**Product**
A screw-together wooden kit of a robot money bank that eats coins. Lay a coin in its hands and it lifts the coin to its mouth and swallows it.

**Who and why**
Children of ten and over, at home or in class, who build it and can see how it works. It is a cheap product sold online.

**What it must do**
- Take coins 18 to 27 mm across, up to 8 g.
- Start by itself when a coin is laid down, swallow it within 2 s, then stop by itself.
- Draw no current while it waits; have an off switch.
- Hold 30 of the largest coins; empty without tools.
- Run on ordinary household cells, changed without tools.

**Limits**
- Standing shut: 120 x 120 mm on the table, 135 mm high.
- Mass with cells: under 175 g.
- Stay on its feet when a fingertip presses 0.5 N anywhere on the coin's place.
- Held down, survive a 2 N finger push on any moving part.
- Indoor use, dry rooms.
- Toy safety: EN 71-1 and EN 62115.

**Building it**
- A screwdriver and scissors only; no glue, no soldering.

**Volume and making**
- 20,000 kits a year.
- We mould plastics, rout and laser-cut wood and sheet, turn, and pack kits. Suppliers offer castings, pressings, wire goods, rubber, printing, circuit boards and catalogue parts.

# The design

**What the brief comes down to**

The coin is a small load: 8 g is 0.08 N. The harder demands are starting on a 2 g coin, getting a motor, cells and 30 coins into a small box, and letting a child build it and handle it roughly.

**Decisions**

1. **The coin is the start switch.** A 2 g coin weighs 0.02 N, too little to work an ordinary lever switch. Instead it bridges two plated steel plates 2 mm apart on a tray. A lip with a 27 mm round seat keeps it over the gap. An 18 mm coin pushed sideways against a plate's inner screw head still reaches 6 mm onto the far plate.

2. **One motor does everything.** Separate motors for arms and head would need a controller. Here a crank lifts the right arm, the tray carries the motion to the left arm, and a link there tips the head back. The link's pins sit 15 mm from the arm shaft and 18.2 mm from the head hinge, so 46° at the arms gives about 40° at the head. That raises the face's lower edge about 31 mm (48 mm x sin 40°). At the top the tray slopes 43° inward, steep enough for a coin to slide off plated steel.

3. **The crank only pushes.** A crank pinned to the arm would make a child drive the gearbox whenever the arms are lifted. Here a round crank tip lifts a flat sole, and weight brings arms and head down. I estimate 4 N mm available at the top against 1.5 N mm of drag from wires and pivots.

4. **A cam ends the turn.** A timer would drift as the cells run down. A cam on the motor shaft presses a changeover microswitch. With the cam on the lever, current can flow only through the coin; with it off, the motor is fed directly until the cam returns. The nose holds the switch for 55°, and I expect the motor to coast about 25°. The switch pivots on its front screw, which allows 1.1 mm of setting either way at the cam.

5. **Motor: a 1:48 gear motor, 100 rpm at 3 V.**
   - Moment at the arm shaft: coin 0.08 N x 60 mm = 4.8 N mm, arms and tray about 4.5, head through the link about 4; together 13 N mm.
   - The crank meets the sole's rounded toe at a lever of about 15 mm from the shaft, so it pushes with 0.9 N. At a 10 mm crank lever that is 9 N mm.
   - With friction I allow 13 N mm, or 17 on rough wood. The motor stalls at 40, or at 26 with the most that the fuse's resistance can take.
   - A turn takes 0.6 s unloaded. At 13 N mm the motor draws 0.15 + 0.85 x 13 / 40 = 0.43 A. With the fuse's full 1.2 Ω that leaves (3 - 0.43 x 4.2) / (3 - 0.15 x 3) = 0.47 of the speed, so even under that load throughout, a turn would take 0.6 / 0.47 = 1.3 s.

6. **The motor stands upright in a corner.** It is 69.5 mm long. Laid front to back it would not fit the 43 mm body, and the extra 26.5 mm would take the depth past 120 mm. Laid across, it would widen the body from 54 mm inside to 70 and use up the whole width limit. Right wall, front wall, an inner plate and a retainer form a pocket 22.6 mm deep round the 22.5 mm gearbox, so no screw enters the motor's case.

7. **The cells go outside, on the back.** The 58 mm holder does not fit across the inside. Standing up inside, it would take 29 cm³ (58 x 32 x 15.5 mm) of a 92 cm³ coin bay (32 x 43 x 67 mm). Behind the robot the cells also counterweight the tray. The two AA cells snap in, and a steel blade on the holder is the off switch.

8. **Boards of 2.5 mm plywood, joined by split tabs.** A 2.3 mm screw bites into a 1.6 mm split in the tab, and its 5 mm head clamps the slotted board. Captive nuts are the usual alternative, but they add a loose part at every joint, which a child must hold in place while driving the screw. Boards 4 mm thick would add about 30 g (50 g x 1.5 / 2.5) and use up the slack in mass.

9. **Stops for rough hands.** At rest a nose on the follower lies on the crank's hub, so a push on the tray bypasses the link. With 2 N at the tray's front edge the hub takes 2 x 78 / 26.4 = 5.9 N. The nose then sees about 4 MPa, which is little for plywood. Pushed open by hand, the head turns 88° until the link lies on the back wall's corner.

**Making**

- **24 boards a kit, 480,000 a year:** laser-cut plywood. A router would leave its own radius in every slot corner and struggle with the 1.6 mm splits. Everything is a flat outline, and thicker parts are stacked.
- **Contact plates:** stamped from DC01 strip, tumbled, nickel-plated.
- **Arm shaft:** 2 x 100 mm C10C wire, cut, chamfered, nickel-plated.
- **Two link pins:** cold-headed from the same steel.
- **Five push-on rings:** moulded TPU, with a 1.8 mm bore that grips the 2 mm shaft and pins.
- **Bought:** gear motor, microswitch, cell holder with a fuse in its red lead, butt hinge, nylon spacer, 35 cross-recess screws, two cable ties, wire, cells.

**Wiring**

There is no circuit board. Stripped ends are twisted through the terminals' eyes while switch and motor lie free on the bench. Two ties through slots in the right wall hold the bundle; the lower one takes the pull off the motor's tabs. The arm wires run in loops outside the arms.

**Assembly**

1. Screw the holder to the loose back wall; thread and twist the wires.
2. Put the switch on the right wall with its front screw only.
3. Insert the motor; add plate and retainer.
4. Add front, left and back walls, tie the wires, screw on the base.
5. Fit cam, spacer and crank as one stack. Set the switch and drive its rear screw.
6. Fit shaft, washers, thrust ring, left arm with link, tray, then right arm with followers.
7. Screw down contact plates and coin lip.
8. Build and hinge the head, pin the link, close the top, fit the cells.

For service, the screws come out and the rings pull off; the cable ties have to be cut.

**Check against the brief**

| Target | Verdict |
|---|---|
| Coins 18 to 27 mm, 8 g | To be tested: the plates' inner screw heads leave 22 mm between them, so larger coins lie on the heads and may need a nudge; if so, the inner screws must move outward until their heads clear 27 mm |
| Starts and stops itself | To be tested, with the motor's coasting |
| Within 2 s | To be tested: a turn takes 0.6 to 1.3 s with fresh cells, but the tray is steep for only part of it, and the coin must slide off in that time |
| No current waiting, off switch | Met if the cam stops on the lever, as the tests must show: the only path is then the open 2 mm gap between the plates. The blade cuts off the cells |
| 30 coins | To be tested: 30 coins 2 mm thick are 34 cm³ in a 92 cm³ bay |
| Empties without tools | Met: hold the head open and turn the robot over |
| Household cells, no tools | Met: two AA cells snap into the open holder |
| 120 x 120 x 135 mm | Met: about 104 wide over the wire loops, 108 deep with the blade open, 122 high over the screw heads |
| Under 175 g | Estimated 146 g, to be weighed |
| 0.5 N on the coin's place | Met by estimate: 1.43 N x 29 / 38 mm = 1.1 N at the front edge, about 0.9 N at its corners |
| 2 N push | To be tested: the tray's stop is worked out at 4 MPa, but not the twist through the tray from a push on the left arm; the open head puts an estimated 9 N on the link where it meets the wall; and in mid-lift a push on the tray puts 2 x 78 / 15 x 10 = 104 N mm on the gears, against the motor's own 40. Tray, link and gears must be worked out for these loads |
| Screwdriver and scissors | Met: cross-recess screws, push-on rings, twisted wires, and ties to trim |
| Indoor, dry | Met; the boards are uncoated |
| EN 71-1, EN 62115 | To be tested, with the cut-out that must replace the present fuse (see below) |
| Cheap | Not costed; the kit has yet to be priced |

Weak spots still open:
- With the motor's wires swapped, the crank comes up against the follower's nose and can jam there. The motor's plus tab must be marked, and the stall cut off.
- The lip's screws stand 2 mm out under the tray; their ends are blunt. If EN 71-1 faults them, 5 mm screws, which end flush, must take their place.

**A fuse for a stalled motor**

A child who holds the arms down or swaps the motor's wires can leave the motor stalled. Without a fuse it would draw up to 1 A, heating in its wooden pocket, until the blade is opened. So the holder is bought with a resettable fuse in its red lead, which holds 0.35 A and trips at 0.75 A. A lift draws about 0.43 A as it begins, or 0.15 + 0.85 x 17 / 40 = 0.51 A on rough wood, and is over in under a second. That is more than the fuse is sure to hold for long, but less than its trip current. The fuse's sleeve is 2.5 mm across, so it passes the back wall's 4 mm lead hole even beside the 1.2 mm black lead. It lies between that wall and the lower tie; the model draws the lead there as plain wire.

The fuse adds up to 1.2 Ω to the 3 Ω of the stalled circuit, which lowers the stall current to 3 V / 4.2 Ω = 0.7 A. Less the 0.15 A of idling, that leaves 40 x 0.55 / 0.85 = 26 N mm, still above the 17 on rough wood. But 0.7 A is just under the trip current, and worn cells give less, so the fuse may trip late or not at all. It must therefore give way to a fuse that trips below the lowest stall current and still holds through a lift, or to another cut-out. Before release, tests must show that it carries a lift and that no stall, on fresh or worn cells, heats the motor past the limits of EN 62115.

design.py (build123d, millimetres) builds the pieces and their assembly, and ends with product, the parts list, where each made piece names the folder of its shop programs. Its other words: bodies: what moves as one, the first standing still; joins: how the copies of a body hold; joints: a tree, each at 0 in the pose drawn; holds_by: the pair that keeps a setting, or hand, or load; flexible: thin and springy; stops: copies that meet at the end of a range; loops: pins that close a linkage; followers: pushed along until they touch; cables: drawn only; order: each copy with the way it comes from, and how far; show: about six seconds of the product at work; in_place: wound, tied or threaded where it sits; carries: the load of its use; yearly: how many are made in a year; spec: the ratings, loads, sizes and flows of such a product; drives: what moves each axis; tools: tool points with their payload. Part 1 of 2:

FILE: design.py
"""Coin-eating bank robot: a screw-together kit of 24 laser-cut plywood boards.

A coin across the tray's two contact plates starts the motor. Its crank lifts the arms, a link tips
the head back, the coin slides in, and after one turn the cam presses the switch that stops the motor.
"""

import math

from build123d import *


PLY = 2.5
SLOT_PLAY = 0.2
TAB_OUT = PLY - 0.2  # a tab ends below the face, so that the screw's head clamps the slotted board
LONG_TAB, CAGE_TAB, SHORT_TAB = 12, 10, 8
SPLIT_W, SPLIT_DEPTH = 1.6, 5  # the split that a screw bites into, and its depth behind the shoulder
PILOT_D, CLEAR_D, RUN_D = 1.8, 2.4, 2.3  # holes: a screw bites, a screw passes, a 2 mm pin runs
CORNER_R, LEAD_IN = 1.5, 0.3

# Coarse-thread tapping screws with a cross recess and a blunt end
# A screw through one board engages 1.1 d and holds an estimated 40 N; taking out a cell, the largest pull on one, is under 10 N.
SCREW_D, SCREW_PITCH, SCREW_FLANGE_D, SCREW_HEAD_D, SCREW_HEAD_H = 2.3, 0.8, 5, 3.8, 1.4
SHORT_SCREW_L, SCREW_L, SWITCH_SCREW_L = 4, 7, 9  # the switch's screws end flush with the wall, clear of the gearbox

# Body; heights (_Z) count from the floor
BASE_Z = SCREW_HEAD_H  # it stands on the heads of the base's two screws and on the long tabs of front and back wall
WALL_Z = BASE_Z + PLY
BODY_W, SIDE_D, WALL_H = 63, 43, 71
LID_W, LID_D, LID_R = 64, 53.5, 2  # base and head top
OUTER_X = 29.5  # outer faces of the side boards
INNER_X, SIDE_X = OUTER_X - PLY, OUTER_X - PLY / 2
INNER_Y, OUTER_Y = SIDE_D / 2, SIDE_D / 2 + PLY
SEAM_Z = WALL_Z + WALL_H
FRONT_TAB_Z, REAR_TAB_Z, LOW_TAB_Z = BASE_Z + 31, BASE_Z + 53, BASE_Z + 16.5
MOUTH_SAG, MOUTH_GAP = 3.7, 0.3
CAM_NOTCH_Z, CAM_NOTCH_H, CAM_NOTCH_SLANT = BASE_Z + 52.5, 20, 1.2  # lets the cam swing past the front wall
WIRE_NOTCH_Z, WIRE_NOTCH_W = BASE_Z + 43, 2.5
SWITCH_WIRE_Y, SWITCH_WIRE_Z, SWITCH_WIRE_D = (-17.5, -1), BASE_Z + 19.5, 3.4  # in the right wall
BASE_HOLE_D = 15  # clears the motor's rear bearing

# Head; heights (_V) count from its lower edge
HEAD_H = 43
HEAD_TAB_V = HEAD_H / 2
TOP_Z = SEAM_Z + HEAD_H
HEAD_PIN_Y, HEAD_PIN_V = 7, 6
BACK_GAP = 0.3  # the seam between the two back boards

# Butt hinge 22 x 16, its knuckle in a notch of both back boards; its pin lies behind them, so their edges never meet
HINGE_L, HINGE_W, HINGE_T, KNUCKLE_D, HINGE_PIN_D, KNUCKLE_PLAY = 22, 16, 0.5, 2.4, 1.3, 0.2
HINGE_HOLE_X, HINGE_HOLE_OUT = 8, 5
HINGE_NOTCH_W, HINGE_NOTCH_DEPTH = 24, 1.2
HINGE_Y, HINGE_Z = OUTER_Y + HINGE_T / 2, SEAM_Z + BACK_GAP / 2

# TT gear motor 1:48, upright in the front right corner of the body
GEARBOX_W, GEARBOX_T, GEARBOX_NOSE, GEARBOX_TAIL, GEARBOX_R = 22.5, 18.8, 11.2, 26, 5
GEARBOX_RING_D, GEARBOX_RING_H = 9, 0.5
GEARBOX_HOLE_AT, GEARBOX_HOLE_PITCH, GEARBOX_HOLE_D = 20.5, 17.5, 3
LUG_AT, LUG_W, LUG_T = 14.3, 5.4, 3
PEG_AT, PEG_D, PEG_H = 11, 4, 2
SLEEVE_END, SLEEVE_T = 33, 17.4
CAN_D, CAN_T, CAN_END, CAP_END, BOSS_D, BOSS_END = 20, 15, 44, 49.5, 6, 52.5
STRAP_W, STRAP_T, HOOK_AT, HOOK_L, HOOK_W = 9, 0.6, 30, 2, 4
MOTOR_TAB_AT, MOTOR_TAB_L, MOTOR_TAB_W, MOTOR_TAB_T = 47, 5, 2.4, 0.3  # the bare tabs lie toward the right wall, out of the coins' way
MOTOR_EYE_PITCH, MOTOR_EYE_D = 17, 1.4  # each has an eye that stands free of the cap, and takes two stripped ends
OUTPUT_D, OUTPUT_FLATS, OUTPUT_L, OUTPUT_BORE, OUTPUT_BORE_L = 5.4, 3.7, 36, 1.8, 7

# Right wall, front wall, motor plate and retainer make the pocket that traps the motor
POCKET_W = GEARBOX_W + 0.1
MOTOR_X = INNER_X - GEARBOX_RING_H - GEARBOX_T / 2
MOTOR_Y, MOTOR_Z = POCKET_W / 2 - INNER_Y, BASE_Z + 53
MOTOR_GUIDE_D, MOTOR_HOLE_D = 5.6, 6  # the right wall, which also carries the switch, locates the shaft; the motor plate only lets it pass
CAGE_Z, MOTOR_PLATE_OVER = BASE_Z + 45, 5.5  # the plate's front tab, and its top above the shaft, well under that of the gearbox
RETAINER_Z, RETAINER_H, RETAINER_W = BASE_Z + 40, 20, 24.5  # its top is 20 under the mouth, and its screw 1.4 outside the cam's sweep
MOTOR_PLATE_X = MOTOR_X - GEARBOX_T / 2 - PLY / 2
RETAINER_Y = POCKET_W - INNER_Y + PLY / 2

# The cam works the switch and the crank lifts the arms; at rest both point straight down
THROW = 10.5  # from the motor's axis to the screw that clamps crank, spacer and cam into one stack
CAM_W, CAM_REACH, CAM_CORNER_R = 10, 14.2, 2.5  # the nose holds the switch for 55 degrees; the motor coasts about 25
CRANK_HUB_D, CRANK_TIP_D, CRANK_WAIST, CRANK_WAIST_R = 9, 6, 4, 3  # the waist passes the follower's toe, so that only the round tip lifts
CRANK_TIP_AT = CAM_REACH - CRANK_TIP_D / 2
CAM_SPACER_D, CAM_SPACER_BORE, CAM_SPACER_L = 6, 3.2, 2  # stock nylon spacer
CRANK_X = MOTOR_X + OUTPUT_L / 2  # screwed against the shaft's end
CAM_X = CRANK_X - CAM_SPACER_L - PLY
FLAT_PLAY = 0.1

# Subminiature microswitch 20 x 10, with its two holes 9.5 apart
SWITCH_L, SWITCH_H, SWITCH_T, SWITCH_FOOT = 19.8, 10.2, 6.4, 2.9
SWITCH_PITCH, SWITCH_HOLE_D = 9.5, 2.35
LEVER_AT, LEVER_L, LEVER_W, LEVER_T, LEVER_ROLL_D = (-8.6, 7.6), 16, 3.6, 0.3, 1.2
LEVER_FREE, LEVER_FLAT = 12.5, 0  # slope when released, and at the end of its travel; it switches at about 4.3
PLUNGER_AT, PLUNGER_D = -2.5, 2
TERMINAL_AT, TERMINAL_L, TERMINAL_W, TERMINAL_T = (-8, 0.8, 8), 4, 3.2, 0.5  # terminals 1, 3 and 2
SWITCH_Y, SWITCH_Z, SWITCH_TILT = -9.5, BASE_Z + 30.5, 8  # the cam presses the lever 0.45 past switching and 0.45 short of its stop
# The switch is set on its front screw: with the cam on the lever it is swung up until it clicks, its rear end is lifted 0.5 more,
# and the rear screw is driven into a slot there. That gives 1.1 either way at the cam, for a scatter of 0.9 in switch, boards and fits.
SWITCH_SET, SWITCH_SLOT_W = 8.5, 1.75  # degrees either way about the front screw, and the slot's width

# Arms; places along an arm count forward from the shaft
SHAFT_D, SHAFT_L, SHAFT_LEFT = 2, 100, -46.5
SHAFT_Y, SHAFT_Z = 16, BASE_Z + 57
ARM_DROOP, ARM_LIFT = 3, 46  # degrees below level at rest, and the crank's lift, which tips the head 40
# Opened by hand to empty the bank, the head stays open past 60 by its weight, and stops where the link lies on the back wall's corner.
ARM_OPEN, LINK_SWING, HEAD_OPEN = 89.1, 66.1, 88.2  # a 2 N finger on the head makes 9 N there
ARM_W, ARM_REAR, ARM_FRONT, ARM_REAR_R = 11, 8, 67.5, 3
ARM_SCREW_AT, LINK_PIN_AT, TRAY_AT = 5, 15, 60
ARM_WIRE_AT, ARM_WIRE_D = (-5, 48), 2.2
FOLLOWER_REAR, FOLLOWER_FRONT, FOLLOWER_SOLE, FOLLOWER_TOE_R = 3.5, 20, 6.5, 4  # the crank's tip lifts the flat sole
NOSE_FRONT, NOSE_THROAT_R = 30, 3.5  # at rest the follower's nose lies on the crank's hub, so a push on the tray spares the link
SPACER_W, SPACER_END, SPACER_HOLE_D = 10.5, 3.5, 4  # rides on both the shaft and the lower pin
WASHER_D = 10.5
LINK_W, LINK_END, LINK_R = 8.5, 5, 3
PIN_L, PIN_HEAD_D, PIN_HEAD_H, PIN_HEAD_R = 13, 3.6, 0.6, 0.45
RING_D, RING_H, RING_BORE = 5, 2.5, 1.8  # a soft ring, stretched a tenth over the 2 mm shaft or pin
RING_GAP = 0.3  # set by hand; washer and fifth ring let the arms float 0.6 toward the crank's screw heads, which are 1.1 away
SIDE_PLAY, LINK_PLAY = 0.1, 0.2
LINK_X = -OUTER_X - SIDE_PLAY - PIN_HEAD_H - PLY  # left faces of link, spacer and arms
SPACER_X = LINK_X - LINK_PLAY - PLY
LEFT_ARM_X = SPACER_X - PLY

# Tray, coin lip and contact plates; y counts back from the line of the tray's tabs
TRAY_SPAN, NECK_W = 75.5, 15
TRAY_W, TRAY_FRONT, TRAY_REAR, TRAY_R, NECK_R = 39, 18, 12, 4, 6
TRAY_X = SPACER_X + TRAY_SPAN / 2
RIGHT_ARM_X = SPACER_X + TRAY_SPAN
LIP_W, LIP_D, LIP_R, LIP_EAR_R, COIN_SEAT_R = 38, 12.8, 3.5, 3, 13.5  # seats coins up to 27 across
LIP_SCREW_X, LIP_SCREW_Y = 15, -9
CONTACT_L, CONTACT_W, CONTACT_T, CONTACT_TIP_R, CONTACT_GAP = 35, 10, 0.3, 2.5, 2
CONTACT_PITCH, CONTACT_HOLE_D = 5, 2.1
CONTACT_X = (CONTACT_L + CONTACT_GAP) / 2

# Holder for two AA cells (IEC R6, 14.5 x 50.5 at most) with a blade switch
HOLDER_L, HOLDER_W, HOLDER_H, HOLDER_WALL, HOLDER_END, HOLDER_R = 58, 32, 14, 1.2, 1.6, 3
HOLDER_X, HOLDER_Z, HOLDER_HOLE_PITCH, HOLDER_LIP = -2, BASE_Z + 25.5, 7.5, 0.5
HOLDER_SCREW_AT = (-2 * HOLDER_HOLE_PITCH, HOLDER_HOLE_PITCH)
CELL_D, CELL_L, CELL_PITCH, CELL_TIP_D, CELL_TIP_H = 14.3, 50.3, 15, 5.1, 1.2  # cells and inner contacts
CELL_AXIS = HOLDER_WALL + CELL_D / 2
EYELET_D, EYELET_HEAD_D, EYELET_WELL_D, EYELET_WELL_H = 2.5, 5.5, 8.5, 0.7
DISC_D, DISC_T, STUD_D, STUD_H = 8, 0.3, 4, 0.5
BLADE_L, BLADE_W, BLADE_T, BLADE_OPEN = 16.5, 5, 0.5, 42
END_WALL_AT = HOLDER_L / 2 - HOLDER_END
STUD_AT = END_WALL_AT - BLADE_T - DISC_T - STUD_H
LEAD_HOLE_AT, LEAD_HOLE_D = -26, 4

# Wires, and two ties that bind them to the right wall, each through a pair of slots
WIRE_D = 1.2
TIE_Y, TIE_Z = 11, (BASE_Z + 18, BASE_Z + 36)
TIE_W, TIE_T, TIE_HEAD, TIE_SLOT_PLAY = 2.5, 1, (5, 4.7, 3.6), 1
TIE_WEB, TIE_BUNDLE = 3, 2.6  # the wood between the slots, and the depth of the wires on its inner face
TIE_INSET = (WIRE_D, 0)  # the lower tie has its third layer of wire inside the wall, the upper one outside

# Worked-out places
LINK_PIN_Y = SHAFT_Y - LINK_PIN_AT * math.cos(math.radians(ARM_DROOP))
LINK_PIN_Z = SHAFT_Z - LINK_PIN_AT * math.sin(math.radians(ARM_DROOP))
HEAD_PIN_Z = SEAM_Z + HEAD_PIN_V
LINK_CENTRES = math.dist((LINK_PIN_Y, LINK_PIN_Z), (HEAD_PIN_Y, HEAD_PIN_Z))
LINK_SLOPE = math.degrees(math.atan2(HEAD_PIN_Z - LINK_PIN_Z, HEAD_PIN_Y - LINK_PIN_Y))
NOSE_UNDERSIDE = Vector(MOTOR_Y - SHAFT_Y, MOTOR_Z - SHAFT_Z).rotate(Axis.Z, -ARM_DROOP).Y + CRANK_HUB_D / 2
SWITCH_ON_WALL = Location((SWITCH_Y, SWITCH_Z), SWITCH_TILT)
LEVER_TO_CAM = Vector(MOTOR_Y, MOTOR_Z) - (SWITCH_ON_WALL * Pos(*LEVER_AT)).position
LEVER_PRESSED = math.degrees(math.atan2(LEVER_TO_CAM.Y, LEVER_TO_CAM.X) - math.asin((CAM_REACH + LEVER_T / 2) / LEVER_TO_CAM.length)) - SWITCH_TILT
BLADE_SWING = 180 - BLADE_OPEN - math.degrees(math.asin((BLADE_W + EYELET_D) / 2 / CELL_PITCH))
FROM_LEFT, FROM_BELOW = (Align.MIN, Align.CENTER), (Align.CENTER, Align.MIN)
STANDING = (Align.CENTER, Align.CENTER, Align.MIN)
HANGING = (Align.CENTER, Align.CENTER, Align.MAX)


# ---------------------------------------------------------------- features that many boards share


def tab(at, way, width, split=True, out=TAB_OUT):
    """A tab on the edge at `at`, pointing `way` degrees from x; a screw bites into its split."""
    with Locations(Location(at, way)):
        Rectangle(out - LEAD_IN, width, align=FROM_LEFT)
        with Locations((out - LEAD_IN, 0)):  # lead-in
            Polygon((0, -width / 2), (LEAD_IN, LEAD_IN - width / 2), (LEAD_IN, width / 2 - LEAD_IN), (0, width / 2), align=None)
        if split:
            with Locations((-SPLIT_DEPTH, 0)):
                Rectangle(SPLIT_DEPTH + out, SPLIT_W, align=FROM_LEFT, mode=Mode.SUBTRACT)


def foot():
    """The tab of front or back wall that goes through the base and down to the floor."""
    tab((0, WALL_Z), -90, LONG_TAB, split=False, out=WALL_Z)


def slots(places, width, upright=True):
    """Slots for tabs of that width."""
    with Locations(*places):
        Rectangle(width + SLOT_PLAY, PLY + SLOT_PLAY, rotation=90 * upright, mode=Mode.SUBTRACT)


def holes(places, d):
    with Locations(*places):
        Circle(d / 2, mode=Mode.SUBTRACT)


def notch(at, way, width, depth, slant):
    """A notch with slanted ends in the edge at `at`, cut `way` degrees from x; width is that of its floor."""
    with Locations(Location(at, way)):
        Polygon((0, -width / 2 - slant), (depth, -width / 2), (depth, width / 2), (0, width / 2 + slant), align=None, mode=Mode.SUBTRACT)


def mouth_outline(corner_v, far_v):
    """Front wall and face: three straight edges, and the curve of the mouth between corners at corner_v."""
    half = BODY_W / 2
    with BuildSketch() as outline:
        with BuildLine():
            ThreePointArc((-half, corner_v), (0, corner_v - MOUTH_SAG), (half, corner_v))
            Polyline((half, corner_v), (half, far_v), (-half, far_v), (-half, corner_v))
        make_face()
        fillet(outline.vertices(), CORNER_R)
    return outline.sketch


def side_wall_outline():
    """Both side walls, seen from the right."""
    with BuildSketch() as outline:
        with Locations((0, WALL_Z)):
            RectangleRounded(SIDE_D, WALL_H, CORNER_R, align=FROM_BELOW)
        tab((-INNER_Y, FRONT_TAB_Z), 180, LONG_TAB)
        tab((INNER_Y, REAR_TAB_Z), 0, SHORT_TAB)
        tab((INNER_Y, LOW_TAB_Z), 0, SHORT_TAB, split=False)
        tab((0, WALL_Z), -90, LONG_TAB)
        holes([(SHAFT_Y, SHAFT_Z)], RUN_D)
    return outline.sketch


def head_side_outline():
    with BuildSketch() as outline:
        RectangleRounded(SIDE_D, HEAD_H, CORNER_R, align=FROM_BELOW)
        tab((-INNER_Y, HEAD_TAB_V), 180, SHORT_TAB)
        tab((INNER_Y, HEAD_TAB_V), 0, SHORT_TAB)
        tab((0, HEAD_H), 90, LONG_TAB)
    return outline.sketch


def lid_outline():
    """Base and head top: a slot for each of the four walls."""
    with BuildSketch() as outline:
        RectangleRounded(LID_W, LID_D, LID_R)
        slots(GridLocations(2 * SIDE_X, 0, 2, 1).local_locations, LONG_TAB)
        slots(GridLocations(0, SIDE_D + PLY, 1, 2).local_locations, LONG_TAB, upright=False)
    return outline.sketch


# ---------------------------------------------------------------- body


def make_base():
    with BuildPart() as base:
        with BuildSketch():
            add(lid_outline())
            holes([(MOTOR_X, MOTOR_Y)], BASE_HOLE_D)
        extrude(amount=PLY)
    return base.part


def make_front_wall():
    with BuildPart() as wall:
        with BuildSketch():
            add(mouth_outline(SEAM_Z, WALL_Z))
            foot()
            for side, way in ((-1, 0), (1, 180)):
                notch((side * BODY_W / 2, CAM_NOTCH_Z), way, CAM_NOTCH_H, BODY_W / 2 - OUTER_X, CAM_NOTCH_SLANT)
            slots([(-SIDE_X, FRONT_TAB_Z), (SIDE_X, FRONT_TAB_Z)], LONG_TAB)
            slots([(MOTOR_PLATE_X, CAGE_Z)], CAGE_TAB)
        extrude(amount=PLY)
    return wall.part


def make_back_wall():
    with BuildPart() as wall:
        with BuildSketch():
            with Locations((0, WALL_Z)):
                RectangleRounded(BODY_W, WALL_H, CORNER_R, align=FROM_BELOW)
            foot()
            notch((0, SEAM_Z), -90, HINGE_NOTCH_W, HINGE_NOTCH_DEPTH, HINGE_NOTCH_DEPTH)
            slots([(x, z) for x in (-SIDE_X, SIDE_X) for z in (LOW_TAB_Z, REAR_TAB_Z)], SHORT_TAB)
            holes([(x, HINGE_Z - HINGE_HOLE_OUT) for x in (-HINGE_HOLE_X, HINGE_HOLE_X)], PILOT_D)
            holes([(HOLDER_X - at, HOLDER_Z) for at in HOLDER_SCREW_AT], PILOT_D)
            holes([(HOLDER_X - LEAD_HOLE_AT, HOLDER_Z)], LEAD_HOLE_D)
        extrude(amount=PLY)
    return wall.part


def make_right_wall():
    with BuildPart() as wall:
        with BuildSketch():
            add(side_wall_outline())
            holes([(MOTOR_Y, MOTOR_Z)], MOTOR_GUIDE_D)
            slots([(RETAINER_Y, RETAINER_Z)], CAGE_TAB)
            pivot = (SWITCH_ON_WALL * Pos(-SWITCH_PITCH / 2, 0)).position
            holes([pivot], PILOT_D)
            with BuildLine(mode=Mode.PRIVATE):  # the switch's rear screw bites anywhere along this arc
                swing = CenterArc(pivot, SWITCH_PITCH, SWITCH_TILT - SWITCH_SET, 2 * SWITCH_SET)
            SlotArc(swing, SWITCH_SLOT_W, mode=Mode.SUBTRACT)
            holes([(y, SWITCH_WIRE_Z) for y in SWITCH_WIRE_Y], SWITCH_WIRE_D)
            with Locations(*[(TIE_Y, z) for z in TIE_Z]):
                with GridLocations(TIE_WEB + TIE_T + TIE_SLOT_PLAY, 0, 2, 1):
                    Rectangle(TIE_T + TIE_SLOT_PLAY, TIE_W + TIE_SLOT_PLAY, mode=Mode.SUBTRACT)
        extrude(amount=PLY)
    return wall.part


def make_left_wall():
    with BuildPart() as wall:
        with BuildSketch():
            add(side_wall_outline())
            with Locations((INNER_Y, WIRE_NOTCH_Z)):  # the left arm's wire comes out here
                SlotOverall(2 * WIRE_NOTCH_W, WIRE_NOTCH_W, mode=Mode.SUBTRACT)
        extrude(amount=PLY)
    return wall.part


def make_motor_plate():
    """The motor's shaft is at the origin."""
    with BuildPart() as plate:
        with BuildSketch():
            with Locations((0, -GEARBOX_TAIL)):
                RectangleRounded(POCKET_W, GEARBOX_TAIL + MOTOR_PLATE_OVER, CORNER_R, align=FROM_BELOW)
            tab((-POCKET_W / 2, CAGE_Z - MOTOR_Z), 180, CAGE_TAB)
            tab((POCKET_W / 2, RETAINER_Z - MOTOR_Z), 0, CAGE_TAB)
            holes([(0, 0)], MOTOR_HOLE_D)
            holes([(0, -PEG_AT)], PEG_D + SLOT_PLAY)  # for the gearbox's peg
        extrude(amount=PLY)
    return plate.part


def make_retainer():
    with BuildPart() as retainer:
        with BuildSketch():
            RectangleRounded(RETAINER_W, RETAINER_H, CORNER_R, align=(Align.MAX, Align.CENTER))
            tab((0, 0), 0, CAGE_TAB)
            slots([(MOTOR_PLATE_X - INNER_X, 0)], CAGE_TAB)
        extrude(amount=PLY)
    return retainer.part


# ---------------------------------------------------------------- cam and crank


def make_cam():
    with BuildPart() as cam:
        with BuildSketch() as outline:
            Rectangle(CAM_W, CAM_REACH, align=(Align.CENTER, Align.MAX))
            Circle(CAM_REACH, mode=Mode.INTERSECT)
            fillet([v for v in outline.vertices() if v.Y < -THROW and abs(v.X) > CAM_CORNER_R], CAM_CORNER_R)
            Circle(CAM_W / 2)
            holes([(0, -THROW)], PILOT_D)
        extrude(amount=PLY)
        with BuildSketch():  # fits the TT motor's 5.4 shaft with flats 3.7 apart
            Circle((OUTPUT_D + FLAT_PLAY) / 2)
            Rectangle(CAM_W, OUTPUT_FLATS + FLAT_PLAY, mode=Mode.INTERSECT)
        extrude(amount=PLY, mode=Mode.SUBTRACT)
    return cam.part


def crank_outline():
    with BuildSketch() as outline:
        Circle(CRANK_HUB_D / 2)
        Rectangle(CRANK_WAIST, CRANK_TIP_AT, align=(Align.CENTER, Align.MAX))
        with Locations((0, -CRANK_TIP_AT)):
            Circle(CRANK_TIP_D / 2)
        fillet([v for v in outline.vertices() if abs(abs(v.X) - CRANK_WAIST / 2) < 0.01], CRANK_WAIST_R)
    return outline.sketch


def make_crank():
    with BuildPart() as crank:
        with BuildSketch():
            add(crank_outline())
            holes([(0, 0), (0, -THROW)], CLEAR_D)
        extrude(amount=PLY)
    return crank.part


def make_cam_spacer():
    with BuildPart() as sleeve:
        Cylinder(CAM_SPACER_D / 2, CAM_SPACER_L, align=STANDING)
        chamfer(sleeve.edges().filter_by(GeomType.CIRCLE), 0.2)
        Hole(CAM_SPACER_BORE / 2)
    return sleeve.part


# ---------------------------------------------------------------- arms, link and tray


def make_arm():
    """The shaft is at the origin, and the arm reaches forward along -x."""
    with BuildPart() as arm:
        with BuildSketch() as outline:
            with Locations((ARM_W / 2 - ARM_FRONT, 0)):
                Rectangle(ARM_FRONT + ARM_REAR - ARM_W / 2, ARM_W, align=FROM_LEFT)
                Circle(ARM_W / 2)
            fillet(outline.vertices().group_by(Axis.X)[-1], ARM_REAR_R)
            holes([(0, 0)], RUN_D)
            holes([(-ARM_SCREW_AT, 0), (-LINK_PIN_AT, 0)], CLEAR_D)
            holes([(-at, 0) for at in ARM_WIRE_AT], ARM_WIRE_D)
            slots([(-TRAY_AT, 0)], SHORT_TAB, upright=False)
        extrude(amount=PLY)
    return arm.part


def follower_outline():
    top = ARM_W / 2
    nose = [(-NOSE_FRONT, top), (-NOSE_FRONT, NOSE_UNDERSIDE)]
    throat, toe = (-FOLLOWER_FRONT, NOSE_UNDERSIDE), (-FOLLOWER_FRONT, -FOLLOWER_SOLE)
    heel = [(-ARM_SCREW_AT, -FOLLOWER_SOLE), (FOLLOWER_REAR, -top / 2), (FOLLOWER_REAR, top)]
    with BuildSketch() as outline:
        Polygon(*nose, throat, toe, *heel, align=None)
        for corners, radius in ((nose, CORNER_R), ([throat], NOSE_THROAT_R), ([toe], FOLLOWER_TOE_R), (heel, ARM_REAR_R)):
            fillet([outline.vertices().sort_by_distance((*at, 0))[0] for at in corners], radius)
    return outline.sketch


def make_follower():
    with BuildPart() as follower:
        with BuildSketch():
            add(follower_outline())
            holes([(0, 0)], RUN_D)
            holes([(-ARM_SCREW_AT, 0), (-LINK_PIN_AT, 0)], PILOT_D)
        extrude(amount=PLY)
    return follower.part


def make_spacer():
    with BuildPart() as spacer:
        with BuildSketch():
            with Locations((-LINK_PIN_AT / 2, 0)):
                SlotOverall(LINK_PIN_AT + 2 * SPACER_END, SPACER_W)
            holes([(0, 0), (-LINK_PIN_AT, 0)], RUN_D)
            holes([(-LINK_PIN_AT / 2, 0)], SPACER_HOLE_D)
        extrude(amount=PLY)
    return spacer.part


def make_washer():
    with BuildPart() as washer:
        with BuildSketch():
            Circle(WASHER_D / 2)
            holes([(0, 0)], RUN_D)
        extrude(amount=PLY)
    return washer.part


def make_link():
    with BuildPart() as link:
        with BuildSketch():
            with Locations((LINK_CENTRES / 2, 0)):
                RectangleRounded(LINK_CENTRES + 2 * LINK_END, LINK_W, LINK_R)
            holes([(0, 0), (LINK_CENTRES, 0)], RUN_D)
        extrude(amount=PLY)
    return link.part


CONTACT_SCREW_X = [side * (CONTACT_X + step * CONTACT_PITCH) for side in (-1, 1) for step in (-1, 1)]


def make_tray():
    half, neck, flare = TRAY_W / 2, NECK_W / 2, TRAY_REAR - NECK_W / 2
    with BuildPart() as tray:
        with BuildSketch() as outline:
            right = [(half, -TRAY_FRONT), (half, -neck), (TRAY_SPAN / 2, -neck), (TRAY_SPAN / 2, neck), (half + flare / 2, neck), (half - flare / 2, TRAY_REAR)]
            Polygon(*right, *[(-x, y) for x, y in reversed(right)], align=None)
            fillet([v for v in outline.vertices() if abs(v.Y) > neck + 1], TRAY_R)
            fillet([v for v in outline.vertices() if abs(abs(v.Y) - neck) < 0.01 and abs(v.X) < half + flare], NECK_R)
            tab((-TRAY_SPAN / 2, 0), 180, SHORT_TAB)
            tab((TRAY_SPAN / 2, 0), 0, SHORT_TAB)
            holes([(x, 0) for x in CONTACT_SCREW_X], PILOT_D)
            holes([(-LIP_SCREW_X, LIP_SCREW_Y), (LIP_SCREW_X, LIP_SCREW_Y)], PILOT_D)
        extrude(amount=PLY)
    return tray.part


def make_coin_lip():
    with BuildPart() as lip:
        with BuildSketch() as outline:
            with Locations((0, -TRAY_FRONT)):
                Rectangle(LIP_W, LIP_D, align=FROM_BELOW)
            Circle(COIN_SEAT_R, mode=Mode.SUBTRACT)  # centres a coin over the gap between the contact plates
            fillet(outline.vertices().group_by(Axis.Y)[0], LIP_R)
            fillet(outline.vertices().group_by(Axis.Y)[-1], LIP_EAR_R)
            holes([(-LIP_SCREW_X, LIP_SCREW_Y), (LIP_SCREW_X, LIP_SCREW_Y)], CLEAR_D)
        extrude(amount=PLY)
    return lip.part


CONTACT_SCREW_HOLES = [(-CONTACT_PITCH, 0), (CONTACT_PITCH, 0)]
CONTACT_WIRE_HOLES = [(-3 * CONTACT_PITCH, 0), (3 * CONTACT_PITCH, 0)]
CONTACT_SPARE_HOLES = [(0, 0), *[(k * CONTACT_PITCH, side * CONTACT_PITCH / 2) for k in (-2, 2) for side in (-1, 1)]]


def contact_corners():
    """A long hexagon, whose two points are rounded off to the plate's length."""
    shoulder, half = 2 * CONTACT_PITCH, CONTACT_W / 2
    run = CONTACT_L / 2 - CONTACT_TIP_R - shoulder
    point = shoulder + half / math.tan(math.atan2(half, run) - math.asin(CONTACT_TIP_R / math.hypot(run, half)))
    return [(-point, 0), (-shoulder, -half), (shoulder, -half), (point, 0), (shoulder, half), (-shoulder, half)]


def make_contact_plate():
    with BuildPart() as plate:
        with BuildSketch() as outline:
            Polygon(*contact_corners(), align=None)
            fillet(outline.vertices(), CONTACT_TIP_R)
            holes(CONTACT_SCREW_HOLES, CLEAR_D)
            holes(CONTACT_WIRE_HOLES + CONTACT_SPARE_HOLES, CONTACT_HOLE_D)
        extrude(amount=CONTACT_T)
    return plate.part


def make_shaft():
    with BuildPart() as shaft:
        Cylinder(SHAFT_D / 2, SHAFT_L, align=STANDING)
        chamfer(shaft.edges().filter_by(GeomType.CIRCLE), LEAD_IN)
    return shaft.part


def make_pin():
    """The head stands on z = 0 and the shank points down."""
    with BuildPart() as pin:
        Cylinder(PIN_HEAD_D / 2, PIN_HEAD_H, align=STANDING)
        fillet(pin.edges().sort_by(Axis.Z)[-1], PIN_HEAD_R)
        Cylinder(SHAFT_D / 2, PIN_L - PIN_HEAD_H, align=HANGING)
        chamfer(pin.edges().sort_by(Axis.Z)[0], LEAD_IN)
    return pin.part


def make_ring():
    with BuildPart() as ring:
        Cylinder(RING_D / 2, RING_H, align=STANDING)
        Hole(RING_BORE / 2)
        chamfer(ring.edges().filter_by(GeomType.CIRCLE).group_by(SortBy.RADIUS)[0], LEAD_IN)
    return ring.part


# ---------------------------------------------------------------- head


def make_face_board():
    with BuildPart() as face:
        with BuildSketch():
            add(mouth_outline(MOUTH_GAP, HEAD_H))
            tab((0, HEAD_H), 90, LONG_TAB, split=False)
            slots([(-SIDE_X, HEAD_TAB_V), (SIDE_X, HEAD_TAB_V)], SHORT_TAB)
        extrude(amount=PLY)
    return face.part


def make_head_back():
    with BuildPart() as back:
        with BuildSketch():
            with Locations((0, BACK_GAP)):
                RectangleRounded(BODY_W, HEAD_H - BACK_GAP, CORNER_R, align=FROM_BELOW)
            tab((0, HEAD_H), 90, LONG_TAB, split=False)
            notch((0, BACK_GAP), 90, HINGE_NOTCH_W, HINGE_NOTCH_DEPTH, HINGE_NOTCH_DEPTH)
            slots([(-SIDE_X, HEAD_TAB_V), (SIDE_X, HEAD_TAB_V)], SHORT_TAB)
            holes([(x, BACK_GAP / 2 + HINGE_HOLE_OUT) for x in (-HINGE_HOLE_X, HINGE_HOLE_X)], PILOT_D)
        extrude(amount=PLY)
    return back.part


def make_left_head_side():
    with BuildPart() as side:
        with BuildSketch():
            add(head_side_outline())
            holes([(HEAD_PIN_Y, HEAD_PIN_V)], RUN_D)
        extrude(amount=PLY)
    return side.part


def make_right_head_side():
    with BuildPart() as side:
        extrude(head_side_outline(), amount=PLY)
    return side.part


def make_head_top():
    with BuildPart() as top:
        extrude(lid_outline(), amount=PLY)
    return top.part


# ---------------------------------------------------------------- bought: gear motor
# The output shaft is the z axis, z = 0 is the gearbox's middle, and the can hangs toward -y.


def flatted_round(d, flats):
    """A section across the motor: round, with flats parallel to the gearbox's broad sides."""
    with BuildSketch() as section:
        Circle(d / 2)
        Rectangle(d, flats, mode=Mode.INTERSECT)
    return section.sketch


def make_gearbox():
    with BuildPart() as box:
        with BuildSketch() as outline:
            with Locations((0, -GEARBOX_TAIL)):
                Rectangle(GEARBOX_W, GEARBOX_TAIL + GEARBOX_NOSE, align=FROM_BELOW)
            fillet(outline.vertices().group_by(Axis.Y)[-1], GEARBOX_R)
        extrude(amount=GEARBOX_T / 2, both=True)
        with BuildSketch(Plane.XZ.offset(GEARBOX_TAIL)):  # the sleeve that takes the can
            add(flatted_round(GEARBOX_W - 0.2, SLEEVE_T))
        extrude(amount=SLEEVE_END - GEARBOX_TAIL)
        with BuildSketch(Plane.XZ.offset(GEARBOX_TAIL)):  # channels for the strap
            Rectangle(STRAP_W + 0.4, SLEEVE_T)
            Rectangle(STRAP_W + 0.4, CAN_T, mode=Mode.SUBTRACT)
        extrude(amount=SLEEVE_END - GEARBOX_TAIL, mode=Mode.SUBTRACT)
        with Locations((0, -HOOK_AT)):
            Box(HOOK_W, HOOK_L, SLEEVE_T)
        with BuildSketch():
            with Locations((0, GEARBOX_NOSE)):
                SlotCenterToCenter(2 * (LUG_AT - GEARBOX_NOSE), LUG_W, rotation=90)
        extrude(amount=LUG_T / 2, both=True)
        with Locations((0, 0, GEARBOX_T / 2)):
            Cylinder(GEARBOX_RING_D / 2, GEARBOX_RING_H, align=STANDING)
        with Locations((0, -PEG_AT, -GEARBOX_T / 2)):
            Cylinder(PEG_D / 2, PEG_H, align=HANGING)
        with Locations((0, LUG_AT), *[(side * GEARBOX_HOLE_PITCH / 2, -GEARBOX_HOLE_AT) for side in (-1, 1)]):
            Hole(GEARBOX_HOLE_D / 2)
        Hole(OUTPUT_D / 2 + 0.05)
    return box.part


def make_motor_can():
    with BuildPart() as can:
        with BuildSketch(Plane.XZ.offset(SLEEVE_END)):
            add(flatted_round(CAN_D, CAN_T))
        extrude(amount=CAN_END - SLEEVE_END)
    return can.part


def make_motor_cap():
    with BuildPart() as cap:
        with BuildSketch(Plane.XZ.offset(CAN_END)):
            add(flatted_round(CAN_D, CAN_T))
        extrude(amount=CAP_END - CAN_END)
        with BuildSketch(Plane.XZ.offset(CAP_END)):  # rear bearing
            Circle(BOSS_D / 2)
        extrude(amount=BOSS_END - CAP_END)
    return cap.part


def make_motor_tab():
    """The eye is at the origin, and the root lies toward -x."""
    with BuildPart() as lug:
        with BuildSketch():
            Circle(MOTOR_TAB_W / 2)
            Rectangle(MOTOR_TAB_L - MOTOR_TAB_W / 2, MOTOR_TAB_W, align=(Align.MAX, Align.CENTER))
            holes([(0, 0)], MOTOR_EYE_D)
        extrude(amount=MOTOR_TAB_T)
    return lug.part


def make_motor_strap():
    with BuildPart() as strap:
        with BuildSketch(Plane.YZ):
            with Locations((-CAP_END - STRAP_T, 0)):
                Rectangle(CAP_END + STRAP_T - HOOK_AT + 3, CAN_T + 2 * STRAP_T, align=FROM_LEFT)
            with Locations((-CAP_END, 0)):
                Rectangle(CAP_END, CAN_T, align=FROM_LEFT, mode=Mode.SUBTRACT)
        extrude(amount=STRAP_W / 2, both=True)
        with Locations((0, -HOOK_AT)):
            Box(HOOK_W + 0.2, HOOK_L, SLEEVE_T, mode=Mode.SUBTRACT)
        with Locations(Plane.XZ.offset(CAP_END)):
            Hole(BOSS_D / 2 + 0.1)
    return strap.part


def make_output_shaft():
    with BuildPart() as shaft:
        Cylinder(OUTPUT_D / 2, OUTPUT_L)
        for turn in (0, 180):  # both ends have two flats and a hole for a screw
            with Locations(Rot(turn, 0, 0) * Pos(0, 0, OUTPUT_L / 2)):
                Cylinder(OUTPUT_BORE / 2, OUTPUT_BORE_L, align=HANGING, mode=Mode.SUBTRACT)
                with GridLocations(0, OUTPUT_FLATS + OUTPUT_D, 1, 2):
                    Box(OUTPUT_D, OUTPUT_D, (OUTPUT_L - GEARBOX_T) / 2 - GEARBOX_RING_H, align=HANGING, mode=Mode.SUBTRACT)
    return shaft.part


# ---------------------------------------------------------------- bought: microswitch and hinge


def make_switch_case():
    """A broad side lies on z = 0; the origin is midway between the two holes."""
    top = SWITCH_H - SWITCH_FOOT
    with BuildPart() as case:
        with BuildSketch() as outline:
            with Locations((0, -SWITCH_FOOT)):
                Rectangle(SWITCH_L, SWITCH_H, align=FROM_BELOW)
            chamfer(outline.vertices(), 0.4)
            with Locations((-SWITCH_L / 2, 2), (SWITCH_L / 2, 2)):  # the cover's catches
                Rectangle(1, 1.5, mode=Mode.SUBTRACT)
            holes([(-SWITCH_PITCH / 2, 0), (SWITCH_PITCH / 2, 0)], SWITCH_HOLE_D)
        extrude(amount=SWITCH_T)
        with Locations((PLUNGER_AT, top, SWITCH_T / 2)):
            Box(PLUNGER_D + 0.9, 5.6, PLUNGER_D + 0.1, mode=Mode.SUBTRACT)  # the plunger's guide
        with Locations((*LEVER_AT, SWITCH_T / 2)):
            Cylinder(LEVER_ROLL_D / 2 + 0.05, LEVER_W + 0.2, mode=Mode.SUBTRACT)  # the lever's seat
    return case.part


def make_switch_lever():
    """The lever turns about the z axis, and carries the plunger."""
    with BuildPart() as lever:
        Cylinder(LEVER_ROLL_D / 2, LEVER_W)
        with Locations((LEVER_L / 2, 0)):
            Box(LEVER_L, LEVER_T, LEVER_W)
        with BuildSketch(Plane.XZ):
            with Locations((PLUNGER_AT - LEVER_AT[0], 0)):
                Circle(PLUNGER_D / 2)
        extrude(amount=2.4)
    return lever.part


def make_switch_terminal():
    with BuildPart() as terminal:
        with BuildSketch(Plane.YZ):
            Rectangle(TERMINAL_L, TERMINAL_W, align=(Align.MAX, Align.CENTER))
            holes([(TERMINAL_W / 2 - TERMINAL_L, 0)], TERMINAL_W / 2)
        extrude(amount=TERMINAL_T / 2, both=True)
    return terminal.part


def hinge_leaf(side, knuckles):
    """The pin is the x axis; the leaf lies toward side * y, swaged into the plane of the pin."""
    r, pitch = KNUCKLE_D / 2, HINGE_L / 3
    with BuildPart() as leaf:
        with BuildSketch(Plane.XY.offset(-HINGE_T / 2)):
            with Locations((0, side * (HINGE_W / 2 + r + 0.2) / 2)):
                RectangleRounded(HINGE_L, HINGE_W / 2 - r - 0.2, 0.5)
            with Locations(*[(k * pitch, side * r) for k in knuckles]):
                Rectangle(pitch - KNUCKLE_PLAY, KNUCKLE_D)
            holes([(x, side * HINGE_HOLE_OUT) for x in (-HINGE_HOLE_X, HINGE_HOLE_X)], CLEAR_D)
        extrude(amount=HINGE_T)
        with Locations(*[(k * pitch, 0) for k in knuckles]):
            Cylinder(r, pitch - KNUCKLE_PLAY, rotation=(0, 90, 0))
    return leaf.part


def make_body_leaf():
    with BuildPart() as leaf:
        add(hinge_leaf(-1, (-1, 1)))
        Cylinder(HINGE_PIN_D / 2, HINGE_L, rotation=(0, 90, 0))
    return leaf.part


def make_head_leaf():
    with BuildPart() as leaf:
        add(hinge_leaf(1, (0,)))
        Cylinder(HINGE_PIN_D / 2 + 0.03, HINGE_L, rotation=(0, 90, 0), mode=Mode.SUBTRACT)
    return leaf.part


# ---------------------------------------------------------------- bought: cell holder and cells


def make_cell_holder():
    """The floor lies on z = 0, the cells along x; the blade is at +x and the leads leave at -x."""
    with BuildPart() as holder:
        with BuildSketch(Plane.YZ) as section:
            Rectangle(HOLDER_W, HOLDER_H, align=FROM_BELOW)
            fillet(section.vertices().group_by(Axis.Y)[-1], HOLDER_R)
        extrude(amount=HOLDER_L / 2, both=True)
        with BuildSketch(Plane.YZ):  # the side walls curl over the cells, which snap in
            with Locations((0, CELL_AXIS)):
                SlotCenterToCenter(CELL_PITCH, CELL_D)
                Rectangle(CELL_PITCH + CELL_D - 2 * HOLDER_LIP, HOLDER_H, align=FROM_BELOW)
        extrude(amount=END_WALL_AT, both=True, mode=Mode.SUBTRACT)
        with Locations((0, 0, HOLDER_H / 2)):  # room for fingers
            Box(HOLDER_L / 2, HOLDER_W, HOLDER_H, align=STANDING, mode=Mode.SUBTRACT)
        with Locations((END_WALL_AT - BLADE_T, HOLDER_W / 2, CELL_AXIS)):  # the open blade lies in this gap
            Box(2 * BLADE_T, 4 * HOLDER_WALL, HOLDER_H, align=STANDING, mode=Mode.SUBTRACT)
        with GridLocations(HOLDER_HOLE_PITCH, 0, 5, 1):
            Hole(CLEAR_D / 2)
        with BuildSketch():
            with Locations((LEAD_HOLE_AT, 0)):
                SlotOverall(1.5 * LEAD_HOLE_D, 2 * WIRE_D, rotation=90)
        extrude(amount=HOLDER_WALL, mode=Mode.SUBTRACT)
        for end in (-1, 1):
            with BuildSketch(Plane.YZ.offset(end * HOLDER_L / 2)):
                with Locations((-CELL_PITCH / 2, CELL_AXIS), (CELL_PITCH / 2, CELL_AXIS)):
                    Circle(EYELET_WELL_D / 2)
                with Locations((0, CELL_AXIS)):
                    SlotOverall(EYELET_WELL_D, 1.2, rotation=90)
            extrude(amount=-end * EYELET_WELL_H, mode=Mode.SUBTRACT)
        with Locations((0, -CELL_PITCH / 2, CELL_AXIS), (0, CELL_PITCH / 2, CELL_AXIS)):
            Cylinder(EYELET_D / 2, HOLDER_L, rotation=(0, 90, 0), mode=Mode.SUBTRACT)
    return holder.part


def eyelet():
    """A contact disc, riveted through the holder's end wall, whose inner face is z = 0."""
    wall = HOLDER_END - EYELET_WELL_H
    with BuildPart() as rivet:
        with BuildSketch(Plane.XY.offset(-wall)):  # the rivet's end, split and spread
            Circle(EYELET_D / 2 + 0.3)
            with PolarLocations(EYELET_HEAD_D / 2 - 0.9, 6):
                Circle(0.8)
        extrude(amount=-0.5)
        with Locations((0, 0, -wall)):
            Cylinder(EYELET_D / 2, wall + BLADE_T, align=STANDING)
        with Locations((0, 0, BLADE_T)):
            Cylinder(DISC_D / 2, DISC_T, align=STANDING)
    return rivet.part


def make_holder_stud():
    with BuildPart() as stud:
        add(eyelet())
        with Locations((0, 0, BLADE_T + DISC_T)):
            Cylinder(STUD_D / 2, STUD_H, align=STANDING)
    return stud.part


def make_holder_spring():
    """A cone spring, drawn 0.3 into the cell that it presses."""
    wire, start = 0.6, BLADE_T + DISC_T
    rise = END_WALL_AT + STUD_AT - CELL_L - start + 0.3 - wire / 2
    coil = Helix(rise / 2.5, rise, DISC_D / 2 - wire, center=(0, 0, start), cone_angle=-35)
    with BuildPart() as spring:
        with BuildSketch(Plane(coil @ 0, z_dir=coil % 0)):
            Circle(wire / 2 - 0.02)
        sweep(path=coil, is_frenet=True)
        add(eyelet())
    return spring.part


def make_holder_blade():
    with BuildPart() as blade:
        with BuildSketch():
            with Locations((BLADE_L / 2, 0)):
                SlotCenterToCenter(BLADE_L, BLADE_W)
            holes([(0, 0)], EYELET_D + 0.06)
        extrude(amount=BLADE_T)
    return blade.part


def make_cell():
    with BuildPart() as cell:
        Cylinder(CELL_D / 2, CELL_L - CELL_TIP_H, align=STANDING)
        chamfer(cell.edges().filter_by(GeomType.CIRCLE), 0.45)
        Cylinder(CELL_TIP_D / 2, CELL_L, align=STANDING)
    return cell.part


# ---------------------------------------------------------------- bought: screws and cable ties


def cross_recess(top, depth):
    with Locations((0, 0, top)):
        for turn in (0, 90):
            Box(2.4, 0.6, depth, rotation=(0, 0, turn), align=HANGING, mode=Mode.SUBTRACT)


def tapping_screw(length, flange_d, head_h):
    """The head bears on z = 0 and the shank points down."""
    r, rim = SCREW_D / 2, 0.4
    with BuildPart() as screw:
        with BuildSketch(Plane.XZ):
            with BuildLine():
                Polyline((0, head_h), (0, -length), (r / 2, -length), (r, r / 2 - length), (r, 0), (flange_d / 2, 0), (flange_d / 2, rim), (SCREW_HEAD_D / 2, rim))
                RadiusArc((SCREW_HEAD_D / 2, rim), (r * 0.8, head_h), -1.4)
                Line((r * 0.8, head_h), (0, head_h))
            make_face()
        revolve(axis=Axis.Z)
        cross_recess(head_h, head_h - rim)
    return screw.part


def make_short_screw():
    return tapping_screw(SHORT_SCREW_L, SCREW_FLANGE_D, SCREW_HEAD_H)


def make_screw():
    return tapping_screw(SCREW_L, SCREW_FLANGE_D, SCREW_HEAD_H)


def make_switch_screw():
    return tapping_screw(SWITCH_SCREW_L, SCREW_HEAD_D + 0.2, 1)


def make_cable_tie():
    """The wires run along z, on both faces of a board that begins at x = 0; the tail is cut flush with the head."""
    long, wide, high = TIE_HEAD
    loop = TIE_BUNDLE + PLY + WIRE_D
    with BuildPart() as tie:
        with Locations((-TIE_BUNDLE - high / 2, 0)):
            Box(high, long, wide)
            Box(high, 2 * TIE_T, TIE_W + 0.6, mode=Mode.SUBTRACT)
            Box(high, TIE_T, TIE_W)
        with BuildSketch():
            with Locations((loop / 2 - TIE_BUNDLE, 0)):
                RectangleRounded(loop + 2 * TIE_T, TIE_WEB + 2 * TIE_T, TIE_T)
                Rectangle(loop, TIE_WEB, mode=Mode.SUBTRACT)
        extrude(amount=TIE_W / 2, both=True)
    return tie.part


# ---------------------------------------------------------------- places

LEFT, RIGHT, FRONT, BACK, DOWN, UP = (-1, 0, 0), (1, 0, 0), (0, -1, 0), (0, 1, 0), (0, 0, -1), (0, 0, 1)


def sideways(x, y=0, z=0, turn=0):
    """The place of a board that is seen from the right, with its left face at x."""
    return Pos(x, y, z) * Plane.YZ.location * Rot(0, 0, turn)


def facing(y, x=0, z=0):
    """The place of a board that is seen from the front, with its rear face at y."""
    return Pos(x, y, z) * Plane.XZ.location


def pointing(at, way):
    """The place of a screw, pin or ring whose z axis points that way."""
    return Plane(at, z_dir=way).location


def on_arm(x, along=0, up=0):
    return sideways(x, SHAFT_Y, SHAFT_Z, ARM_DROOP) * Pos(-along, up)


def spot(place):
    return tuple(place.position)


MOTOR = sideways(MOTOR_X, MOTOR_Y, MOTOR_Z)
SWITCH = sideways(OUTER_X) * SWITCH_ON_WALL
LEVER = SWITCH * Pos(*LEVER_AT, SWITCH_T / 2) * Rot(0, 0, LEVER_PRESSED)
TRAY_TOP = Location(spot(on_arm(TRAY_X, TRAY_AT, PLY / 2)), (ARM_DROOP, 0, 0))
HINGE = Plane((0, HINGE_Y, HINGE_Z), x_dir=LEFT, z_dir=BACK).location
HOLDER = Plane((HOLDER_X, OUTER_Y, HOLDER_Z), x_dir=LEFT, z_dir=BACK).location
MOTOR_TABS = [MOTOR * Pos(side * MOTOR_EYE_PITCH / 2, -MOTOR_TAB_AT, CAN_T / 2) * Rot(0, 0, turn) for side, turn in ((-1, 180), (1, 0))]


def in_holder(at, row, way):
    """On the axis of the upper (row 1) or lower (row -1) cell, pointing along the holder's x."""
    return HOLDER * Plane((at, row * CELL_PITCH / 2, CELL_AXIS), x_dir=(0, 1, 0), z_dir=(way, 0, 0)).location

BLADE = in_holder(END_WALL_AT - BLADE_T, 1, 1) * Rot(0, 0, BLADE_OPEN)

if __name__ == "__main__":
    screw, short_screw, ring, pin = make_screw(), make_short_screw(), make_ring(), make_pin()
    arm, follower, washer, contact = make_arm(), make_follower(), make_washer(), make_contact_plate()
    stud, spring, cell = make_holder_stud(), make_holder_spring(), make_cell()
    sides = (-SIDE_X, SIDE_X)
    assembly = Compound(children=[
        Pos(0, 0, BASE_Z) * make_base(),  # Base-1
        facing(-INNER_Y) * make_front_wall(),  # Front wall-1
        facing(OUTER_Y) * make_back_wall(),  # Back wall-1
        sideways(INNER_X) * make_right_wall(),  # Right wall-1
        sideways(-OUTER_X) * make_left_wall(),  # Left wall-1
        sideways(MOTOR_PLATE_X - PLY / 2, MOTOR_Y, MOTOR_Z) * make_motor_plate(),  # Motor plate-1
        facing(RETAINER_Y + PLY / 2, INNER_X, RETAINER_Z) * make_retainer(),  # Retainer-1
        pointing((MOTOR_PLATE_X, RETAINER_Y + PLY / 2, RETAINER_Z), BACK) * screw,  # Screw-1
        pointing((OUTER_X, RETAINER_Y, RETAINER_Z), RIGHT) * screw,  # Screw-2
        pointing((MOTOR_PLATE_X, -OUTER_Y, CAGE_Z), FRONT) * screw,  # Screw-3
        *[pointing((x, -OUTER_Y, FRONT_TAB_Z), FRONT) * screw for x in sides],  # Screw
        *[pointing((x, OUTER_Y, REAR_TAB_Z), BACK) * screw for x in sides],  # Screw
        MOTOR * make_gearbox(),  # Gearbox-1
        MOTOR * make_motor_can(),  # Motor can-1
        MOTOR * make_motor_cap(),  # Motor cap-1
        MOTOR * make_motor_strap(),  # Motor strap-1
        *[place * make_motor_tab() for place in MOTOR_TABS],  # Motor tab
        MOTOR * make_output_shaft(),  # Output shaft-1
        sideways(CAM_X, MOTOR_Y, MOTOR_Z) * make_cam(),  # Cam-1
        sideways(CAM_X + PLY, MOTOR_Y, MOTOR_Z - THROW) * make_cam_spacer(),  # Cam spacer-1
        sideways(CRANK_X, MOTOR_Y, MOTOR_Z) * make_crank(),  # Crank-1
        *[pointing((CRANK_X + PLY, MOTOR_Y, z), RIGHT) * screw for z in (MOTOR_Z, MOTOR_Z - THROW)],  # Screw
        SWITCH * make_switch_case(),  # Microswitch-1
        LEVER * make_switch_lever(),  # Switch lever-1
        *[SWITCH * Pos(at, -SWITCH_FOOT, SWITCH_T / 2) * make_switch_terminal() for at in TERMINAL_AT],  # Switch terminal
        *[SWITCH * Pos(side * SWITCH_PITCH / 2, 0, SWITCH_T) * make_switch_screw() for side in (-1, 1)],  # Switch screw
        HOLDER * make_cell_holder(),  # Cell holder-1
        *[in_holder(row * END_WALL_AT, row, -row) * stud for row in (1, -1)],  # Holder stud
        *[in_holder(-row * END_WALL_AT, row, row) * spring for row in (1, -1)],  # Holder spring
        BLADE * make_holder_blade(),  # Holder blade-1
        *[in_holder(row * (STUD_AT - CELL_L), row, row) * cell for row in (1, -1)],  # Cell
        *[HOLDER * Pos(at, 0, HOLDER_WALL) * short_screw for at in HOLDER_SCREW_AT],  # Short screw
        *[Pos(INNER_X - inset, TIE_Y, z) * make_cable_tie() for z, inset in zip(TIE_Z, TIE_INSET)],  # Cable tie
        on_arm(SHAFT_LEFT) * make_shaft(),  # Shaft-1
        *[on_arm(x) * washer for x in (-OUTER_X - SIDE_PLAY - PLY, OUTER_X + SIDE_PLAY)],  # Washer
        *[on_arm(x) * arm for x in (LEFT_ARM_X, RIGHT_ARM_X)],  # Arm
        *[on_arm(RIGHT_ARM_X - layer * PLY) * follower for layer in (2, 1)],  # Follower
        *[on_arm(RIGHT_ARM_X + PLY, at) * screw for at in (ARM_SCREW_AT, LINK_PIN_AT)],  # Screw
        *[on_arm(x) * ring for x in (LEFT_ARM_X - RING_GAP - RING_H, RIGHT_ARM_X + PLY + RING_GAP)],  # Ring
        on_arm(SPACER_X) * make_spacer(),  # Spacer-1
        on_arm(LINK_X + PLY, LINK_PIN_AT) * pin,  # Pin-1
        on_arm(LEFT_ARM_X - RING_GAP - RING_H, LINK_PIN_AT) * ring,  # Ring-3
        sideways(LINK_X, LINK_PIN_Y, LINK_PIN_Z, LINK_SLOPE) * make_link(),  # Link-1
        TRAY_TOP * Pos(0, 0, -PLY) * make_tray(),  # Tray-1
        pointing(spot(on_arm(LEFT_ARM_X, TRAY_AT)), LEFT) * screw,  # Screw-12
        on_arm(RIGHT_ARM_X + PLY, TRAY_AT) * screw,  # Screw-13
        *[TRAY_TOP * Pos(x, 0) * contact for x in (-CONTACT_X, CONTACT_X)],  # Contact plate
        *[TRAY_TOP * Pos(x, 0, CONTACT_T) * short_screw for x in CONTACT_SCREW_X],  # Short screw
        TRAY_TOP * make_coin_lip(),  # Coin lip-1
        *[TRAY_TOP * Pos(x, LIP_SCREW_Y, PLY) * screw for x in (-LIP_SCREW_X, LIP_SCREW_X)],  # Screw
        facing(-INNER_Y, z=SEAM_Z) * make_face_board(),  # Face-1
        facing(OUTER_Y, z=SEAM_Z) * make_head_back(),  # Head back-1
        sideways(-OUTER_X, z=SEAM_Z) * make_left_head_side(),  # Left head side-1
        sideways(INNER_X, z=SEAM_Z) * make_right_head_side(),  # Right head side-1
        Pos(0, 0, TOP_Z) * make_head_top(),  # Head top-1
        *[pointing((x, -OUTER_Y, SEAM_Z + HEAD_TAB_V), FRONT) * screw for x in sides],  # Screw
        *[pointing((x, OUTER_Y, SEAM_Z + HEAD_TAB_V), BACK) * screw for x in sides],  # Screw
        *[pointing((x, 0, TOP_Z + PLY), UP) * screw for x in sides],  # Screw
        HINGE * make_body_leaf(),  # Body leaf-1
        HINGE * make_head_leaf(),  # Head leaf-1
        *[HINGE * Pos(x, side * HINGE_HOLE_OUT, HINGE_T / 2) * short_screw for side in (-1, 1) for x in (-HINGE_HOLE_X, HINGE_HOLE_X)],  # Short screw
        pointing((LINK_X - LINK_PLAY, HEAD_PIN_Y, HEAD_PIN_Z), LEFT) * pin,  # Pin-2
        sideways(-INNER_X + RING_GAP, HEAD_PIN_Y, HEAD_PIN_Z) * ring,  # Ring-4
        on_arm(RIGHT_ARM_X - 2 * PLY - RING_GAP - RING_H) * ring,  # Ring-5
        *[pointing((x, 0, BASE_Z), DOWN) * screw for x in sides],  # Screw
    ])


# ---------------------------------------------------------------- the product


def copies(name, *numbers):
    return [f"{name}-{n}" for n in numbers]


def put(names, way, travel=15):
    return {"put": names, "from": way, "travel": travel}


def tapping(name, length, grams):
    thread = {"male": True, "d": SCREW_D, "pitch": -SCREW_PITCH, "from": [0, 0, 0], "to": [0, 0, -length]}
    return {"bought": name, "material": "steel", "finish": "nickel", "grams": grams, "threads": [thread]}


def wire(colour, *stations):
    """A wire through (body, point, direction) stations."""
    return {"d": WIRE_D, "finish": f"{colour} plastic", "through": [[body, at, tuple(Vector(way).normalized())] for body, at, way in stations]}


def in_body(*stations):
    return [("body", at, way) for at, way in stations]


def arm_loop(side, bow):
    """Out at an arm's rear hole, along the bow outside it, back through the front hole and on to the contact plate.

    A station is (out from the arm's face, forward from the shaft, up) and a direction (out, y, z).
    """
    face = (LEFT_ARM_X, RIGHT_ARM_X + PLY)[side > 0]
    rear, front = ARM_WIRE_AT
    plate_hole = CONTACT_X + CONTACT_WIRE_HOLES[1][0] - TRAY_SPAN / 2 - PLY
    stations = [
        ((-4.7, rear, -3.9), (0, 0, 1)),
        ((-3.5, rear, -1), (1, 0, 1)),
        ((-0.6, rear, 0.2), (1, 0, 0)),
        *bow,
        ((-PLY / 2, front, 0), (-1, 0, 0.1)),
        ((-4.6, front + 1, 0.9), (-0.75, -0.55, 0.4)),
        ((-6.6, front + 5.5, 2.5), (-0.15, -1, 0.1)),
        ((plate_hole, TRAY_AT, PLY / 2 + CONTACT_T), (0, -0.95, -0.3)),
    ]
    return [("arms", spot(on_arm(face + side * out, along, up)), (side * x, y, z)) for (out, along, up), (x, y, z) in stations]


def terminal(number):
    """The end of a switch terminal."""
    at = TERMINAL_AT[(1, 3, 2).index(number)]
    return spot(SWITCH * Pos(at, 0.5 - SWITCH_FOOT - TERMINAL_L, SWITCH_T / 2))


def through_tie(number, out, back, way):
    """So far out from the right wall's inner face and behind the middle of the lower (0) or upper (1) tie."""
    return (INNER_X + out, TIE_Y + back, TIE_Z[number]), way


def holder_lead(row):
    """From a contact disc through the holder's floor and the back wall."""
    return [(spot(HOLDER * Pos(LEAD_HOLE_AT - 0.6, row * 4.7, 5.6)), (0, -0.7, -0.7 * row)), (spot(HOLDER * Pos(LEAD_HOLE_AT, row * 0.8, -PLY / 2)), FRONT)]
